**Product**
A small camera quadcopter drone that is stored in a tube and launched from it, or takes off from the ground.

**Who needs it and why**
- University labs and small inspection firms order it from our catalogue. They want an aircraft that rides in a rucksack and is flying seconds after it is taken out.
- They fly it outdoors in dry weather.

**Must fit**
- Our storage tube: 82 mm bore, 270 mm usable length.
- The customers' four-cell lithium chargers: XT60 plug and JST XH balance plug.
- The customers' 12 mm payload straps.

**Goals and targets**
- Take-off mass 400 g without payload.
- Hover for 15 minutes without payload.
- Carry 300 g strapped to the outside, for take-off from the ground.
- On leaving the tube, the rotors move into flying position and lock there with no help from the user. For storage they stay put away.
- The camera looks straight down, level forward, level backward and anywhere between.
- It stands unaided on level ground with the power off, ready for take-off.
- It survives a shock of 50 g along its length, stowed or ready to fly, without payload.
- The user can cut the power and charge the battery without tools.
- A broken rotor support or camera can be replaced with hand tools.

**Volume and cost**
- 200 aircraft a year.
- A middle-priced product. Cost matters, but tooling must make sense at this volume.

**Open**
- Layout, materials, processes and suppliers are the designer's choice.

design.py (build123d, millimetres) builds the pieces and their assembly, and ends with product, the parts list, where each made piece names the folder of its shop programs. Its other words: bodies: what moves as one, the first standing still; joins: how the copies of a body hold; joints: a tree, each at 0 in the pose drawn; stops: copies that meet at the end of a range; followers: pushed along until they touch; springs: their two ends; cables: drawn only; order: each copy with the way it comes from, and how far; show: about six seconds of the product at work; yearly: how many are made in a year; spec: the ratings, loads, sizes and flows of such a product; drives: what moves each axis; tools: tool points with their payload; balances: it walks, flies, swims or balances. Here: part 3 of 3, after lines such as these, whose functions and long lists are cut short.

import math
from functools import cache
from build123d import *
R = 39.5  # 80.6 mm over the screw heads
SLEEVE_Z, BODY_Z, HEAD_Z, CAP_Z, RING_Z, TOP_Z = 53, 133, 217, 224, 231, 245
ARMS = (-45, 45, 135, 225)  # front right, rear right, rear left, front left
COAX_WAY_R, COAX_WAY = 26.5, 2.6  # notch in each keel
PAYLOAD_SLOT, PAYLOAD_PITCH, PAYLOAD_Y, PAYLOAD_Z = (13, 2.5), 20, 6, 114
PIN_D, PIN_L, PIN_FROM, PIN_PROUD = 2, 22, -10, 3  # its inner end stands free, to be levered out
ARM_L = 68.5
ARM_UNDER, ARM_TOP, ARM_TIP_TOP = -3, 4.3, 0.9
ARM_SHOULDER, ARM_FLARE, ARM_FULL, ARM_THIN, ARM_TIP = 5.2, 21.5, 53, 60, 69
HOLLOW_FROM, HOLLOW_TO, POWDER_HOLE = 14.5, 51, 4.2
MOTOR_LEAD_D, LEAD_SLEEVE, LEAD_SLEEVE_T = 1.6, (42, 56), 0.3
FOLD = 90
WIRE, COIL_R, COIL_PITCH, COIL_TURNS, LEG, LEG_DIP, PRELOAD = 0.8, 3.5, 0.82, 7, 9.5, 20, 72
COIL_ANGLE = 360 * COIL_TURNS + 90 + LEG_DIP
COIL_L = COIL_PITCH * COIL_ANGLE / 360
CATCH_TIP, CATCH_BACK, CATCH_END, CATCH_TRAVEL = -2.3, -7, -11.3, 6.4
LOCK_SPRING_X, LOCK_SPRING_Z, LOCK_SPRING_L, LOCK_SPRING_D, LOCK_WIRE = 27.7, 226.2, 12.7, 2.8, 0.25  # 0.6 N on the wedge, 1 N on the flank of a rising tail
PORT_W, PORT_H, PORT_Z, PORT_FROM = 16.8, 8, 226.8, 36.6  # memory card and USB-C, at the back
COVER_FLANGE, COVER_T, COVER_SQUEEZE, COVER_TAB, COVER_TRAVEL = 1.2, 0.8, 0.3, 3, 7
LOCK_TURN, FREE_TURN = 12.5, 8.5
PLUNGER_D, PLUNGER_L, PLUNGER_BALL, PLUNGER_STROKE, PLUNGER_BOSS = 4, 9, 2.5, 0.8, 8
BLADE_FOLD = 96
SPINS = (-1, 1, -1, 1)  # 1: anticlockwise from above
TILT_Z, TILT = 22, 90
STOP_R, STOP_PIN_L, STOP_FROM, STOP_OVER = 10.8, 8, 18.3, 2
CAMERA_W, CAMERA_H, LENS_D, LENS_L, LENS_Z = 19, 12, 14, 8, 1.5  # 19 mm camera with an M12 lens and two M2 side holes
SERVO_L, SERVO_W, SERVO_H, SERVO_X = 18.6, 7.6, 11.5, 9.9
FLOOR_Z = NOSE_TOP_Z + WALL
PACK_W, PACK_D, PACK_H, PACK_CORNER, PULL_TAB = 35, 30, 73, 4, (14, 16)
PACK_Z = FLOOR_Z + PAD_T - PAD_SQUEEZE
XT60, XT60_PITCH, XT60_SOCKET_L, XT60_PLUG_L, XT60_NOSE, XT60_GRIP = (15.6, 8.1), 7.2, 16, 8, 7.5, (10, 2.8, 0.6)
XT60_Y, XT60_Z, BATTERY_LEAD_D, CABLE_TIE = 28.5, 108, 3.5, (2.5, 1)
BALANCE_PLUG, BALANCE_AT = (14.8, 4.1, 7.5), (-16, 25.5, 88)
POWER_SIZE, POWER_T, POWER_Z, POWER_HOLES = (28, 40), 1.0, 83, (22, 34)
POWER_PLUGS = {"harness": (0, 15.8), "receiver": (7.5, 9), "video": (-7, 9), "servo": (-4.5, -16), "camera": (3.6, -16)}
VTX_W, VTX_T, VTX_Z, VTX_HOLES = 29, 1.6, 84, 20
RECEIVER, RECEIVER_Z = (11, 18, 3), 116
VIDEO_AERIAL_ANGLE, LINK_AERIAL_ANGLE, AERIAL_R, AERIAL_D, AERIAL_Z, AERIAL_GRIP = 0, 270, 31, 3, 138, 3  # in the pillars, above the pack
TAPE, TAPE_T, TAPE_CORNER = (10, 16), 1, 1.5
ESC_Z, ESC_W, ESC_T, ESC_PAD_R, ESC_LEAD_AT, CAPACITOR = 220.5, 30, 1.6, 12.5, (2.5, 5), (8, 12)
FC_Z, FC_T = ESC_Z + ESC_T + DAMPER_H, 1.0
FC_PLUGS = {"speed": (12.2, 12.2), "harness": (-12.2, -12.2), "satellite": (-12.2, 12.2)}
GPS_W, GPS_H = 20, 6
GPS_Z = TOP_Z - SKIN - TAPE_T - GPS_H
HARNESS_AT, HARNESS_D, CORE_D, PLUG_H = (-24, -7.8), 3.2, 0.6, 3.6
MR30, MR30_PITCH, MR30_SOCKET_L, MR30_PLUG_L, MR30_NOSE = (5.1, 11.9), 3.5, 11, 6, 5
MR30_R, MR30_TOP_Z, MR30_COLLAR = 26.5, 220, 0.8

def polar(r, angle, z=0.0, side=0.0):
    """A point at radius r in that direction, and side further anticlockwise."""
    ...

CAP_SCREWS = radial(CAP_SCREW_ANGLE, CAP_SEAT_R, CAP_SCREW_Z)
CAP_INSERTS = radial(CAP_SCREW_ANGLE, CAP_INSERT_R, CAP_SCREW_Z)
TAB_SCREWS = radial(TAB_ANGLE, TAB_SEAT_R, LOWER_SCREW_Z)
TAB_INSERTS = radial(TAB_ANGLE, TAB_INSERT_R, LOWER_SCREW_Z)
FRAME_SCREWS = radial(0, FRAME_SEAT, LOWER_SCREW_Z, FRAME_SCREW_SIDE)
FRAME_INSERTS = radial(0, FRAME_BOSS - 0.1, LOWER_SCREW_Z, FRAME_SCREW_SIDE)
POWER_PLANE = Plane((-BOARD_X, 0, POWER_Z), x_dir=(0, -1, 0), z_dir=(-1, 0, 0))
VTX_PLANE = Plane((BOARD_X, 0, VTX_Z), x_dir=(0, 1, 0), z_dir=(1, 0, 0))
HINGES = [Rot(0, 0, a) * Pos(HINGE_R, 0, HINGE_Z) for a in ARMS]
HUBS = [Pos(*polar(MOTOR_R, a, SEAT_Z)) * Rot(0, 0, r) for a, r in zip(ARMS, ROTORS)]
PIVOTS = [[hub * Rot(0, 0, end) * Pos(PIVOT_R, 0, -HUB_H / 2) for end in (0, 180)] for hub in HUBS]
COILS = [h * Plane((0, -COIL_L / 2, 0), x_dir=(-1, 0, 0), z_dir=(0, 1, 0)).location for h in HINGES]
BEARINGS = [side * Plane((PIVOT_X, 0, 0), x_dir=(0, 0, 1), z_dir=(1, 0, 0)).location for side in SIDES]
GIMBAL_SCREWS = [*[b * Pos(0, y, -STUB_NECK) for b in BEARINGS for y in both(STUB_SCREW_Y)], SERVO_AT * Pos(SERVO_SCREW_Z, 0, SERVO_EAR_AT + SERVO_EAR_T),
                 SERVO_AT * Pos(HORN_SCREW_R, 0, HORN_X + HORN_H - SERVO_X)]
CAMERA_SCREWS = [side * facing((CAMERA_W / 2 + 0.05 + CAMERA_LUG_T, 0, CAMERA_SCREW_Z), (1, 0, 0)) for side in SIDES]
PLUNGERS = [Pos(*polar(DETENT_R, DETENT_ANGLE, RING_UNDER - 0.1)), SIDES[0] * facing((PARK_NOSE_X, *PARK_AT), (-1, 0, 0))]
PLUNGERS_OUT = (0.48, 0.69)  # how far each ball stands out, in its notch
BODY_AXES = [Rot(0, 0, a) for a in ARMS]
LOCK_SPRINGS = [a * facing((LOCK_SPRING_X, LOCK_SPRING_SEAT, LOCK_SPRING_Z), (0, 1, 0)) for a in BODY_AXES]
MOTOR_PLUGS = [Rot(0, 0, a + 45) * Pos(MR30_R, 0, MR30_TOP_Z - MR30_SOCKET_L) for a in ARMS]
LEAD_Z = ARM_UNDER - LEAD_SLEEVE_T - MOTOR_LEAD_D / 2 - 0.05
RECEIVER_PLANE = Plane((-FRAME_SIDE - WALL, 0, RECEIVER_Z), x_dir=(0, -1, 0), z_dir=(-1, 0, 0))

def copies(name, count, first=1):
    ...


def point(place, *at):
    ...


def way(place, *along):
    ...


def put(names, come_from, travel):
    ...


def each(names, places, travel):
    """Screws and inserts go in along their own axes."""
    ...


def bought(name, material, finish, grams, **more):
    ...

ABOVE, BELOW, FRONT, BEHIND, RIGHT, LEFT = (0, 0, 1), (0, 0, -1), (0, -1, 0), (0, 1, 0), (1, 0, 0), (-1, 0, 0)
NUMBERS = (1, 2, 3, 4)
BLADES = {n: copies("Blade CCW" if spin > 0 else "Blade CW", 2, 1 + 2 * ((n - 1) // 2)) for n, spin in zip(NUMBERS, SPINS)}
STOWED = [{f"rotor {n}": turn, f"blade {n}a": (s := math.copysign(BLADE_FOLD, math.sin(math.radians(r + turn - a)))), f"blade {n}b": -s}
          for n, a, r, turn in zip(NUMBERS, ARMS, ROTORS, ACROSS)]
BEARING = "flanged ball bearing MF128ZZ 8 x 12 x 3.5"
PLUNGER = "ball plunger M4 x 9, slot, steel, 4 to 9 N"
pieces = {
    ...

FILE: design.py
    "Bearing inner ring": bought(BEARING, "steel", "steel", 0.4),
    "Bearing outer ring": bought(BEARING, "steel", "steel", 0.7),
    "Plunger body": bought(PLUNGER, "mild steel", "blackened steel", 0.67, threads=[{"male": True, "d": PLUNGER_D, "pitch": 0.7, "from": [0, 0, -PLUNGER_L], "to": [0, 0, 0]}]),
    "Plunger ball": bought(PLUNGER, "hardened steel", "hardened steel", 0.064),
    "Lead bush": bought("PVC sleeving 6.5 x 5.5, cut to length", "PVC", "black plastic", 0.1),
    "Lead sleeve": bought("heat-shrink tube 4.8, cut to length", "PVC", "black plastic", 0.08),
    "Battery": bought("lithium-ion pouch battery pack 4S 14.76 V 1500 mAh, 20C steady and 40C for 10 s, with short-circuit protection at 100 A and pull tab",
                      "lithium-ion cells", "#2d5fa8 plastic", 155),
    "Battery plug": bought("XT60-F plug, 30 A steady, 60 A peak", "PA6 and brass", "yellow plastic", 3.4),
    "Battery socket": bought("XT60-M socket, 30 A steady, 60 A peak", "PA6 and brass", "yellow plastic", 3.3),
    "Balance plug": bought("JST XH plug, 5 ways", "PA6 and brass", "white plastic", 0.4),
    "Motor plug": bought("MR30-F plug, 3 poles, 15 A steady, 30 A peak", "PA6 and brass", "yellow plastic", 0.8),
    "Motor socket": bought("MR30-M socket, 3 poles, 15 A steady, 30 A peak", "PA6 and brass", "yellow plastic", 0.8),
    "Socket tie": bought("nylon cable tie 2.5 wide, drawn round a flat socket", "PA6", "black plastic", 0.3),
    "Battery strap": bought("hook-and-loop strap 10 x 200", "fabric", "black fabric", 1),
    "Speed controller": bought("four-channel brushless speed controller board, 4S, 35 A a channel, current sensor, 470 uF capacitor, 20 mm holes", "FR4", "#1d2f24 plastic", 7),
    "Stack damper": bought("silicone stack grommet 3 x 8, for a 4.2 mm hole", "silicone", "red rubber", 0.15),
    "Stack spacer": bought("round spacer M2 x 8, bore 2.1, outside 3", "aluminium 6061-T6", "aluminium", 0.08),
    "Video transmitter": bought("video transmitter module 5.8 GHz 600 mW, 7 to 26 V, 4 W (0.6 W in pit mode), with heat spreader, 20 mm holes", "FR4", "#8c2020 plastic", 6),
    "Radio receiver": bought("radio receiver module 2.4 GHz 100 mW, 5 V", "FR4", "#1d2f24 plastic", 0.7),
    "Satellite receiver": bought("satellite receiver module 20 x 20 with patch aerial and compass, 5 V", "ceramic and FR4", "#c9a98a plastic", 4.5),
    "Video aerial": bought("aerial 5.8 GHz, circular, with coaxial lead", "ABS", "red plastic", 1.5),
    "Link aerial": bought("sleeve dipole aerial 2.4 GHz, with coaxial lead", "PVC", "black plastic", 0.7),
    "Hinge pin": bought(f"hinge pin {PIN_D} x {PIN_L}, straight knurl at one end", "stainless steel 303", "stainless steel", 0.55),
    "Stop pin": {"bought": f"ISO2338 {PIN_D}x{STOP_PIN_L}", "finish": "stainless steel"},
    "Shell screw": {"bought": "ISO7045 M1.6x4", "finish": "#77777a steel"},
    "Frame screw": {"bought": "ISO7045 M1.6x5", "finish": "#77777a steel"},
    "Head screw": {"bought": "ISO7045 M2x5", "finish": "blackened steel"},
    "Motor screw": {"bought": "ISO7045 M2x5", "finish": "#77777a steel"},
    "Nose screw": {"bought": "ISO7045 M1.6x8", "finish": "blackened steel"},

    "Stack screw": {"bought": "ISO7045 M2x14", "finish": "blackened steel"},
    "Camera screw": {"bought": "ISO7045 M2x4", "finish": "blackened steel"},
    "Gimbal screw": {"bought": "TAPPING 1.7x5", "finish": "blackened steel"},
    "Propeller screw": bought("cross-recessed cheese head screw M2 x 8", "steel", "#77777a steel", 0.3,
                              threads=[{"male": True, "d": 2, "pitch": 0.4, "from": [0, 0, 0], "to": [0, 0, -8]}]),
    "Ball screw": {"bought": "TAPPING 1.7x6", "finish": "blackened steel"},
    "Board screw": {"bought": "TAPPING 1.7x5", "finish": "blackened steel"},
    "Small insert": {"bought": "INSERT M1.6x3"},
    "Large insert": {"bought": "INSERT M2x4"},
    "Plunger insert": {"bought": "INSERT M4x4"},
}

bodies = {"frame": ["Slotted body-1"], "lock": ["Lock ring-1"], "card cover": ["Card cover-1"], "lock detent": ["Plunger ball-1"], "tilt detent": ["Plunger ball-2"],
          "ball": ["Ball front-1", "Ball rear-1", *copies("Ball screw", 3), "Stop pin-1", *copies("Tilt stub", 2), "Lead bush-1", *copies("Bearing inner ring", 2), "Camera-1",
                   "Camera lens-1", *copies("Camera screw", 2), "Servo case-1", *copies("Gimbal screw", 5)]}
joints = [
    {"name": "lock", "type": "hinge", "on": "frame", "moves": "lock", "at": [0, 0, RING_Z], "axis": [0, 0, 1], "range": [-LOCK_TURN, 0],
     "holds_by": ["Plunger ball-1", "Lock ring-1"]},
    {"name": "tilt", "type": "hinge", "on": "frame", "moves": "ball", "at": [0, 0, TILT_Z], "axis": [1, 0, 0], "range": [-TILT, TILT], "lifted": True},
    {"name": "card cover", "type": "slide", "on": "frame", "moves": "card cover", "at": [0, R, PORT_Z], "axis": [0, 1, 0], "range": [0, COVER_TRAVEL],
     "holds_by": ["Card cover-1", "Cap-1"]},
    *[{"name": name, "type": "slide", "on": "frame", "moves": name, "at": point(place, 0, 0, 0), "axis": way(place, 0, 0, 1), "range": [-out, round(PLUNGER_STROKE - out, 2)]}
      for name, place, out in zip(("lock detent", "tilt detent"), PLUNGERS, PLUNGERS_OUT)]]
drives = [{"joint": "tilt", "by": ["Servo case-1", "Servo output-1"], "rated": 0.035, "peak": 0.1, "speed": 600}]
stops = [*[{"joint": "lock", "at": at, "between": ["Lock ring-1", "Cap-1"]} for at in (-LOCK_TURN, 0)],
         *[{"joint": "card cover", "at": at, "between": ["Card cover-1", "Hinge head-1"]} for at in (0, COVER_TRAVEL)]]
followers = [{"joint": "lock detent", "between": ["Plunger ball-1", "Lock ring-1"], "toward": 1},
             {"joint": "tilt detent", "between": ["Plunger ball-2", "Ball front-1"], "toward": 1}]
springs = []
joins = [
    ["Stop pin-1", "Ball rear-1", "press"], ["Lead bush-1", "Tilt stub-1", "glue"],
    *[[f"Bearing {part} ring-{n}", f"{seat}-{n}", "press"] for n in (1, 2) for part, seat in (("inner", "Tilt stub"), ("outer", "Pivot bracket"))],
    ["Camera lens-1", "Camera-1", "glue"],  # cemented in its barrel by the camera's maker
    ["Foam tape-1", "Battery frame-1", "glue"], ["Radio receiver-1", "Foam tape-1", "glue"],
    ["Foam tape-2", "Cap-1", "glue"], ["Satellite receiver-1", "Foam tape-2", "glue"],
    *[[c, "Battery frame-1", "glue"] for c in ["Video aerial-1", "Link aerial-1", *copies("Battery pad", 2)]],
    ["Plug hatch-1", "Sleeve-1", "snap"],
    # The plugs are held by their sprung contacts, and pulled by hand
    ["Battery plug-1", "Battery socket-1", "press"], *[[f"Motor plug-{n}", f"Motor socket-{n}", "press"] for n in NUMBERS],
    *[[c, "Hinge head-1", "glue"] for c in copies("Motor socket", 4)],
    *[[f"Lead sleeve-{n}", f"Arm-{n}", "glue"] for n in NUMBERS],  # a bead of silicone carries on along the leads, to where they leave the arm
    *[["Socket tie-1", c, "tie"] for c in ("Battery socket-1", "Battery frame-1")],
    *[["Battery strap-1", c, "tie"] for c in ("Battery-1", "Battery frame-1")],  # closed by hook and loop
    *[[c, "Hinge head-1", "press"] for c in copies("Hinge pin", 4)], *[[f"Hinge bush-{n}", f"Arm-{n}", "press"] for n in NUMBERS],
    # The inserts are knurled, and melted in with a hot tip
    *[[c, "Hinge head-1", "press"] for c in copies("Small insert", 4) + copies("Large insert", 4, 5) + ["Plunger insert-1"]],
    ["Plunger insert-2", "Pivot bracket-1", "press"],
    *[[c, "Slotted body-1", "press"] for c in copies("Small insert", 4, 5) + copies("Large insert", 4)],
    *[[c, "Battery frame-1", "press"] for c in copies("Small insert", 8, 9)]]
# The plungers, and the screws of motors, propellers, head, frame, nose and stack, go in with low-strength threadlocker
# For a launch from the tube, the slider goes right once the aircraft is in it: each arm then locks by itself as it opens.
arm_steps, catch_steps = [], []
for n, hinge, hub_at, pivots, coil_at, spring_at, stowed in zip(NUMBERS, HINGES, HUBS, PIVOTS, COILS, LOCK_SPRINGS, STOWED):
    motor = [f"Motor base-{n}", f"Motor windings-{n}", f"Motor bell-{n}"]
    propeller = [f"Propeller hub-{n}", *copies("Blade pin", 2, 2 * n - 1)]
    motor_screws, prop_screws = copies("Motor screw", 4, 4 * n - 3), copies("Propeller screw", 2, 2 * n - 1)
    bodies[f"arm {n}"] = [f"Arm-{n}", f"Hinge bush-{n}", f"Spring arbor-{n}", f"Lead sleeve-{n}", *motor[:2], *motor_screws]
    bodies[f"rotor {n}"] = [motor[2], *propeller, *prop_screws]
    bodies[f"catch {n}"] = [f"Arm catch-{n}"]
    joints += [{"name": f"arm {n}", "type": "hinge", "on": "frame", "moves": f"arm {n}", "at": point(hinge, 0, 0, 0), "axis": way(hinge, 0, 1, 0), "range": [0, FOLD],
                "after": {"lock": -FREE_TURN, **stowed}, "holds_by": [f"Arm-{n}", f"Arm catch-{n}"]},
               {"name": f"catch {n}", "type": "slide", "on": "frame", "moves": f"catch {n}", "at": point(spring_at, 0, 0, LOCK_SPRING_L), "axis": way(hinge, 0, 1, 0),
                "range": [-CATCH_TRAVEL, 0]},
               {"name": f"rotor {n}", "type": "hinge", "on": f"arm {n}", "moves": f"rotor {n}", "at": point(hub_at, 0, 0, 0), "axis": [0, 0, 1]}]
    for end, blade, pivot in zip("ab", BLADES[n], pivots):
        bodies[f"blade {n}{end}"] = [blade]
        joints.append({"name": f"blade {n}{end}", "type": "hinge", "on": f"rotor {n}", "moves": f"blade {n}{end}", "at": point(pivot, 0, 0, 0), "axis": [0, 0, 1],
                       "range": [-BLADE_FOLD, BLADE_FOLD], "holds_by": "load"})
    drives.append({"joint": f"rotor {n}", "by": [motor[1], motor[2]], "rated": 0.03, "peak": 0.06, "speed": 28000 * 6})
    stops += [{"joint": f"arm {n}", "at": at, "between": [f"Arm-{n}", "Hinge head-1"]} for at in (0, FOLD)]
    stops += [{"joint": f"catch {n}", "at": at, "between": [f"Arm catch-{n}", "Hinge head-1"]} for at in (-CATCH_TRAVEL, 0)]
    followers.append({"joint": f"catch {n}", "between": [f"Arm catch-{n}", "Lock ring-1", f"Arm-{n}", "Hinge head-1"], "toward": 1})
    springs += [{"copy": f"Torsion spring-{n}", "from": ["frame", point(coil_at, COIL_R, -LEG, 0)],
                 "to": [f"arm {n}", point(coil_at * Rot(0, 0, COIL_ANGLE), COIL_R, LEG, COIL_L)]},
                {"copy": f"Lock spring-{n}", "from": ["frame", point(spring_at, 0, 0, 0)], "to": [f"catch {n}", point(spring_at, 0, 0, LOCK_SPRING_L)]}]
    arm_steps += [
        {"group": f"spring {n}", "steps": [{"put": [f"Torsion spring-{n}"]}, put(f"Spring arbor-{n}", way(hinge, 0, 1, 0), 10)]},
        {"group": f"arm {n}", "steps": [
            {"put": [f"Arm-{n}"]}, put(f"@spring {n}", BELOW, 15), put(f"Hinge bush-{n}", way(hinge, 0, -1, 0), 16), put(motor, BELOW, 20), put(motor_screws, ABOVE, 10),
            put(f"Lead sleeve-{n}", BELOW, 8), put(propeller + BLADES[n], BELOW, 15), put(prop_screws, BELOW, 12)]},
        put(f"@arm {n}", way(hinge, 1, 0, 0), 25), put(f"Hinge pin-{n}", way(hinge, 0, -1, 0), 35)]
    catch_steps += [{"put": [f"Arm catch-{n}"], "path": [way(hinge, 0, 0.1 - CATCH_TRAVEL, 0), [0, 0, 12]]}, put(f"Lock spring-{n}", ABOVE, 12)]

order = [
    {"put": ["Slotted body-1"]}, put(copies("Large insert", 4), ABOVE, 8), *each(copies("Small insert", 4, 5), TAB_INSERTS, 8),
    {"group": "head", "steps": [
        {"put": ["Hinge head-1"]}, put(copies("Large insert", 4, 5), ABOVE, 20), *each(copies("Small insert", 4), CAP_INSERTS, 8),
        put("Plunger insert-1", ABOVE, 8), put(["Plunger body-1", "Plunger ball-1"], BELOW, 20), *arm_steps, *catch_steps,
        put("Speed controller-1", ABOVE, 25), put(copies("Motor socket", 4), ABOVE, 25), put(copies("Motor plug", 4), BELOW, 10)]},
    put("@head", ABOVE, 25), put(copies("Head screw", 4), ABOVE, 22),
    {"group": "controller", "steps": [{"put": ["Flight controller-1"]}, put(copies("Stack damper", 4), BELOW, 10), put(copies("Stack spacer", 4), ABOVE, 10)]},
    put("@controller", ABOVE, 15), put(copies("Stack screw", 4), ABOVE, 20),
    {"put": ["Card cover-1"], "path": [[0, COVER_TRAVEL - 1, 0], [0, 0, 12]]}, put("Lock ring-1", ABOVE, 15),
    {"group": "cap", "steps": [{"put": ["Cap-1"]}, put("Foam tape-2", BELOW, 25), put("Satellite receiver-1", BELOW, 25)]},
    {**put("@cap", ABOVE, 25), "aside": {"Card cover-1": [0, COVER_TRAVEL - 1, 0]}}, *each(copies("Shell screw", 4), CAP_SCREWS, 8),
    {"group": "pivot 1", "steps": [{"put": ["Pivot bracket-1"]}, put("Plunger insert-2", LEFT, 8), put(["Bearing inner ring-1", "Bearing outer ring-1"], LEFT, 8)]},
    {"group": "pivot 2", "steps": [{"put": ["Pivot bracket-2"]}, put(["Bearing inner ring-2", "Bearing outer ring-2"], RIGHT, 8)]},
    {"group": "camera ball", "steps": [
        {"put": ["Ball rear-1"]}, put("Stop pin-1", RIGHT, 8), put(["Camera-1", "Camera lens-1"], FRONT, 20), *each(copies("Camera screw", 2), CAMERA_SCREWS, 20),
        put(["Servo case-1", "Servo output-1"], FRONT, 15), put("Ball front-1", FRONT, 20), put(copies("Ball screw", 2), FRONT, 35), put("Ball screw-3", BEHIND, 35),
        *each(copies("Tilt stub", 2), BEARINGS, 10), *each(copies("Gimbal screw", 5), GIMBAL_SCREWS, 12), put("Lead bush-1", LEFT, 12),
        put("@pivot 1", LEFT, 10), put("@pivot 2", RIGHT, 10), put("Servo horn-1", RIGHT, 10), put("Gimbal screw-6", RIGHT, 8),
        put(["Plunger body-2", "Plunger ball-2"], LEFT, 12)]},
    {"group": "nose", "steps": [{"put": ["Nose-1"]}, put("@camera ball", ABOVE, 60)]},
    {"group": "lower half", "steps": [
        {"put": ["Battery frame-1"]}, put(copies("Small insert", 4, 13), BELOW, 12), *each(copies("Small insert", 4, 9), FRAME_INSERTS, 10),
        put(copies("Battery pad", 2), FRONT, 60),
        put("Power board-1", LEFT, 20), put(copies("Board screw", 4), LEFT, 20), put("Video transmitter-1", RIGHT, 20), put(copies("Board screw", 4, 5), RIGHT, 20),
        put("Foam tape-1", LEFT, 20), put("Radio receiver-1", LEFT, 20), put(["Video aerial-1", "Link aerial-1"], ABOVE, 10),
        put("@nose", BELOW, 15), put(copies("Nose screw", 4), BELOW, 60)]},
    put("@lower half", BELOW, 50), *each(copies("Frame screw", 4), FRAME_SCREWS, 12), put("Battery socket-1", BEHIND, 20), {"put": ["Socket tie-1"], "in_place": "tied"},
    put("Battery-1", FRONT, 60), put("Balance plug-1", BEHIND, 20), {"put": ["Battery strap-1"], "in_place": "tied"},
    put("Sleeve-1", BELOW, 145), *each(copies("Shell screw", 4, 5), TAB_SCREWS, 8),  # closed while it is dead
    {"put": ["Battery plug-1"], "path": [[0, 0, -XT60_NOSE - 1], [0, 20, 0]]}, put("Plug hatch-1", BEHIND, 12)]

all_stowed = {name: value for stowed in STOWED for name, value in stowed.items()}
show = [
    {"move": {"lock": -FREE_TURN, **all_stowed}, "seconds": 0.7},
    {"move": {f"arm {n}": FOLD for n in NUMBERS}, "seconds": 0.9},
    {"move": {"lock": -LOCK_TURN}, "seconds": 0.4},
    {"move": {"lock": 0}, "seconds": 0.5},
    {"move": {f"arm {n}": 0 for n in NUMBERS}, "seconds": 0.5},
    {"move": {name: 0 for name in all_stowed if name.startswith("blade")}, "seconds": 0.3},
    *[{"move": {"tilt": tilt, **{f"rotor {n}": spin * turn for n, spin in zip(NUMBERS, SPINS)}}, "seconds": seconds, "steady": True}
      for tilt, turn, seconds in ((-TILT, 720, 0.8), (TILT, 1800, 1.3), (0, 2520, 0.8))]]


def cable(d, finish, *points):
    """Each point: body, place, heading."""
    return {"d": d, "finish": finish, "through": [[body, [round(v, 2) for v in at], [round(v, 3) for v in Vector(heading).normalized()]] for body, at, heading in points]}


def loom(colours, *points):
    """30 AWG cores laid round one path, without twist."""
    radius, section, stations = 0.55 * CORE_D / math.sin(math.pi / len(colours)), Plane((0, 0, 0), z_dir=points[0][2]), []
    for body, at, heading in points:
        along, side = Vector(heading), section.x_dir
        if (normal := section.z_dir.cross(along)).length > 0.001:
            side = side.rotate(Axis((0, 0, 0), normal), section.z_dir.get_angle(along))
        section = Plane(tuple(at), x_dir=side, z_dir=along)
        stations.append((body, section.location, heading))
    return [cable(CORE_D, f"{colour} rubber", *[(body, point(place, *polar(radius, 360 * k / len(colours))), heading) for body, place, heading in stations])
            for k, colour in enumerate(colours)]


def fixed(*stations):
    """Points on the frame, each a place and a heading."""
    return [("frame", *station) for station in stations]


def on_power_board(x, y, above=0.0):
    return point(POWER_PLANE.location, x, y, POWER_T + above)


def on_flight_controller(plug, above=0.0):
    return (*FC_PLUGS[plug], FC_Z + FC_T + above)


def into_power_board(plug):
    return (on_power_board(*POWER_PLUGS[plug], PLUG_H + 1), RIGHT), (on_power_board(*POWER_PLUGS[plug]), RIGHT)


def into_flight_controller(plug):
    return (on_flight_controller(plug, PLUG_H + 1), BELOW), (on_flight_controller(plug), BELOW)


def through_stub(y):
    """Out of the ball along the tilt axis, and up the left cheek."""
    return ("ball", (-17, y, TILT_Z), LEFT), *fixed(((-28, y, TILT_Z), LEFT), ((-31.2, y, TILT_Z + 4), ABOVE), ((-31.2, 2.5 * y, FLOOR_Z), ABOVE))


def by_arm(body, axes, *stations):
    """Points given for an arm on +X, each a place and a heading."""
    return [(body, point(axes, *at), way(axes, *heading)) for at, heading in stations]


# Supply rails
#   14.76 V, 5.5 A in hover: battery > XT60 > two 14 AWG leads > speed controller > MR30 and three 22 AWG leads to each motor (19 A at its peak).
#     The speed controller has no limit on the sum. The flight controller reads its current sensor and caps the throttle at 45 A for 5 s (15.9 N of thrust)
#     and 27 A after that (11.3 N); pack and plug bear 60 A for 10 s and 30 A steadily. The pack's link opens only on a short circuit, at 100 A.
#   14.76 V, 1 A, by the speed controller's signal lead and a 2 A fuse: flight controller; by the harness, a 1 A fuse and a filter, the video transmitter (0.3 A)
#   5 V, 1.1 A, flight controller: satellite receiver and compass; by the harness, tilt servo (0.6 A at stall), camera (0.2 A), radio receiver and buzzer
#   3.3 V, 0.3 A, flight controller: processor, inertial sensor, barometer, on-screen display, memory card (the flight log)
# The motors have no brake or encoder. The transmitter's arming switch and the lost-link failsafe stop them; the XT60 behind the hatch is the hard cut.
# Until the motors are armed, the flight controller keeps the video transmitter in pit mode and the servo lens down. The buzzer tells when it is live or armed.
# The leads of camera and servo are threaded through the stub before their contacts are pushed into the plugs.
FOUR_CORES = ("black", "red", "white", "yellow")
SIX_CORES = (*FOUR_CORES, "green", "blue")
cables = []
for n, hinge, axes, plug in zip(NUMBERS, HINGES, BODY_AXES, MOTOR_PLUGS):
    for k in (-1, 0, 1):
        side, under = (MOTOR_LEAD_D + 0.1) * k, ARM_UNDER - MOTOR_LEAD_D / 2 - 0.05
        x, y, _ = polar(MR30_R, 45, side=-MR30_PITCH * k)
        along_arm = ((ARM_L - 5.5, LEAD_Z - 0.3), (LEAD_SLEEVE[1] + 1, LEAD_Z), (LEAD_SLEEVE[0] - 1, LEAD_Z), (ARM_FLARE + 8, under), (HOLLOW_FROM + 3, under))
        cables += [  # from the arm a free loop runs to the plug; it sinks into the pillar as the arm folds
            cable(MOTOR_LEAD_D, "#1c1d24 rubber", *by_arm(f"arm {n}", hinge, *[((at, side, z), LEFT) for at, z in along_arm]),
                  *by_arm("frame", axes, ((26 + side / 3, side, 205), (-0.7, 0.2, -0.7)), ((20.5 + side, y - 6.5, 196.5), (-0.3, 1, 0))),
                  ("frame", point(plug, 0, -MR30_PITCH * k, -MR30_PLUG_L), ABOVE)),
            cable(MOTOR_LEAD_D, "#1c1d24 rubber", ("frame", point(plug, 0, -MR30_PITCH * k, MR30_SOCKET_L), ABOVE),
                  *by_arm("frame", axes, ((x - 0.6, y - 5.6, MR30_TOP_Z + 5.6), (-0.15, -1, 0)), ((ESC_PAD_R, -MR30_PITCH * k, ESC_Z + ESC_T + 0.7), (-0.75, -0.6, -0.25))))]
for k, colour in ((1, "red rubber"), (-1, "black rubber")):
    pin, out = k * XT60_PITCH / 2, 11 + 1.9 * k
    cables += [cable(BATTERY_LEAD_D, colour, *fixed(((out, PACK_D / 2, PACK_Z + 8), BEHIND), ((out - 2.5, 27.5, PACK_Z + 21), (-0.4, 0.05, 1)),
                                                    ((pin, XT60_Y, XT60_Z - XT60_PLUG_L), ABOVE))),
               cable(BATTERY_LEAD_D, colour, *fixed(((pin, XT60_Y, XT60_Z + XT60_SOCKET_L), ABOVE), ((pin, XT60_Y, BODY_Z + 5), ABOVE), ((1.9 * k, 26.5, 168), (0, -0.2, 1)),
                                                    ((1.9 * k, 16.5, 196), (0, -0.55, 1)), ((k * ESC_LEAD_AT[0], ESC_LEAD_AT[1], ESC_Z), ABOVE)))]

x, y = HARNESS_AT
cables += [
    # balance lead: five taps
    *loom(SIX_CORES[:5], *fixed(((BALANCE_AT[0] + 4, PACK_D / 2, BALANCE_AT[2] - 10), BEHIND), (BALANCE_AT, ABOVE))),
    # speed controller to flight controller
    *loom((*SIX_CORES, "grey"), *fixed(
        ((2, 0, ESC_Z + 3.5), RIGHT), ((14.8, 5.7, ESC_Z + 5.3), (1, 0.35, 0)), ((-x - 3.5, -y - 0.7, ESC_Z + 5), (1, 0.2, 0)), ((-x, -y, FC_Z + 1.5), ABOVE),
        ((18.5, 10, FC_Z + 10), (-1, 0.4, 0)), *into_flight_controller("speed"))),
    # satellite receiver and compass: the loop lets the cap be laid beside the head
    *loom(SIX_CORES, *fixed(((0, -GPS_W / 2, GPS_Z + 1), FRONT), *[(polar(r, a, GPS_Z + 1), polar(1, a + 90)) for r, a in ((27, -60), (31, 0), (31, 50), (29, 100))],
                            *into_flight_controller("satellite"))),
    # harness, down the left-hand pillar
    *loom((*SIX_CORES, "black", "red", "orange", "brown", "grey", "violet"), *fixed(
        (on_flight_controller("harness"), ABOVE), (on_flight_controller("harness", PLUG_H + 1), ABOVE), ((-18.2, -10, FC_Z + 11.5), (-1, 0.4, 0)),
        ((x, y, FC_Z + 4), BELOW), ((x, y, HEAD_Z - 10), BELOW), ((-31, -2, 165), BELOW), ((-31, 0, BODY_Z), BELOW), ((-33.5, 0, POWER_Z + 22), BELOW),
        *into_power_board("harness"))),
    # camera and tilt servo
    *loom(("black", "red", "yellow"), ("ball", (-1, -1, LENS_Z + LENS_L + CAMERA_H + 1.5), ABOVE), ("ball", (-6, -1, TILT_Z + 6), LEFT), *through_stub(-1),
          *fixed(((-32.5, -3.3, FLOOR_Z + 6.5), ABOVE), *into_power_board("camera"))),
    *loom(("brown", "red", "orange"), ("ball", (SERVO_X, 1, TILT_Z + 12), LEFT), ("ball", (-5, 1, TILT_Z + 9), (-1, 0, -0.6)), *through_stub(1),
          *fixed(((-32.5, 4, FLOOR_Z + 6.5), ABOVE), *into_power_board("servo"))),
    # video transmitter: supply, signal and settings, round the back of the frame
    *loom(FOUR_CORES, *fixed(
        (point(VTX_PLANE.location, 0, -VTX_W / 2, VTX_T + 1.5), BELOW), ((29.5, 8, 62), (0.4, 1, 0)), ((30, 17.5, 61.5), (-0.35, 1, 0)), ((0, 33, 61), LEFT),
        ((-28, 20.5, 70), (-0.7, -0.8, 0.7)), ((-33, 10, 85), (0, -0.5, 1)), *into_power_board("video"))),
    # radio receiver
    *loom(FOUR_CORES, *fixed((point(RECEIVER_PLANE.location, 3, -6, TAPE_T + RECEIVER[2]), LEFT), ((-32.5, -7, 100), BELOW), *into_power_board("receiver"))),
    # coaxial leads
    cable(1.1, "black rubber", *fixed((point(VTX_PLANE.location, 0, VTX_W / 2, VTX_T + 0.6), ABOVE), (polar(AERIAL_R, VIDEO_AERIAL_ANGLE, BODY_Z - 3), ABOVE),
                                      (polar(AERIAL_R, VIDEO_AERIAL_ANGLE, AERIAL_Z), ABOVE))),
    cable(1.1, "black rubber", *fixed(
        (point(RECEIVER_PLANE.location, 3, 6, TAPE_T + RECEIVER[2]), LEFT), ((-28.5, -5, BODY_Z - 4), (0, -0.3, 1)), ((-27.5, -10.5, BODY_Z + 1.3), (0.5, -1, 0)),
        (polar(COAX_WAY_R + COAX_WAY / 2, ARMS[3], BODY_Z + 1.2), (1, -1, 0)), ((-4, -29.8, BODY_Z + 1), (1, -0.3, 0)), (polar(AERIAL_R, LINK_AERIAL_ANGLE, AERIAL_Z), ABOVE)))]

product = {
    "name": "Folding camera quadcopter", "yearly": 200, "pieces": pieces, "bodies": bodies, "joins": joins, "joints": joints, "stops": stops, "springs": springs,
    "followers": followers, "drives": drives, "cables": cables, "order": order, "show": show, "balances": True,
    # The rated load is strapped through the slots of the sleeve; with it the aircraft hovers for about 7 minutes
    "tools": [{"on": "Sleeve-1", "at": [R, PAYLOAD_Y, PAYLOAD_Z], "payload_kg": 0.3}],
    "spec": {"grams": 400, "size": [None, None, TOP_Z], "volts": 14.76, "watts": 89, "run_hours": 0.25,
             "loads": [{"on": "Motor bell-1", "newtons": 5, "way": list(ABOVE)},  # full thrust of one rotor
                       {"on": "Motor bell-2", "newtons": 16, "way": list(ABOVE)},  # an opening arm's knock on its stop
                       {"on": "Motor bell-3", "newtons": 11, "way": list(BELOW)},  # 50 g on an open arm, against its catch
                       {"on": "Battery-1", "newtons": 76, "way": list(ABOVE)},  # 50 g, pushed at the cap: the body's keels back the frame's roof
                       {"on": "Battery-1", "newtons": 76, "way": list(BELOW)},  # 50 g, pushed at the nose
                       *[{"on": c, "newtons": 110, "way": list(ABOVE)} for c in copies("Tilt stub", 2)]]},  # the same on the foot, half of it through each pivot
}
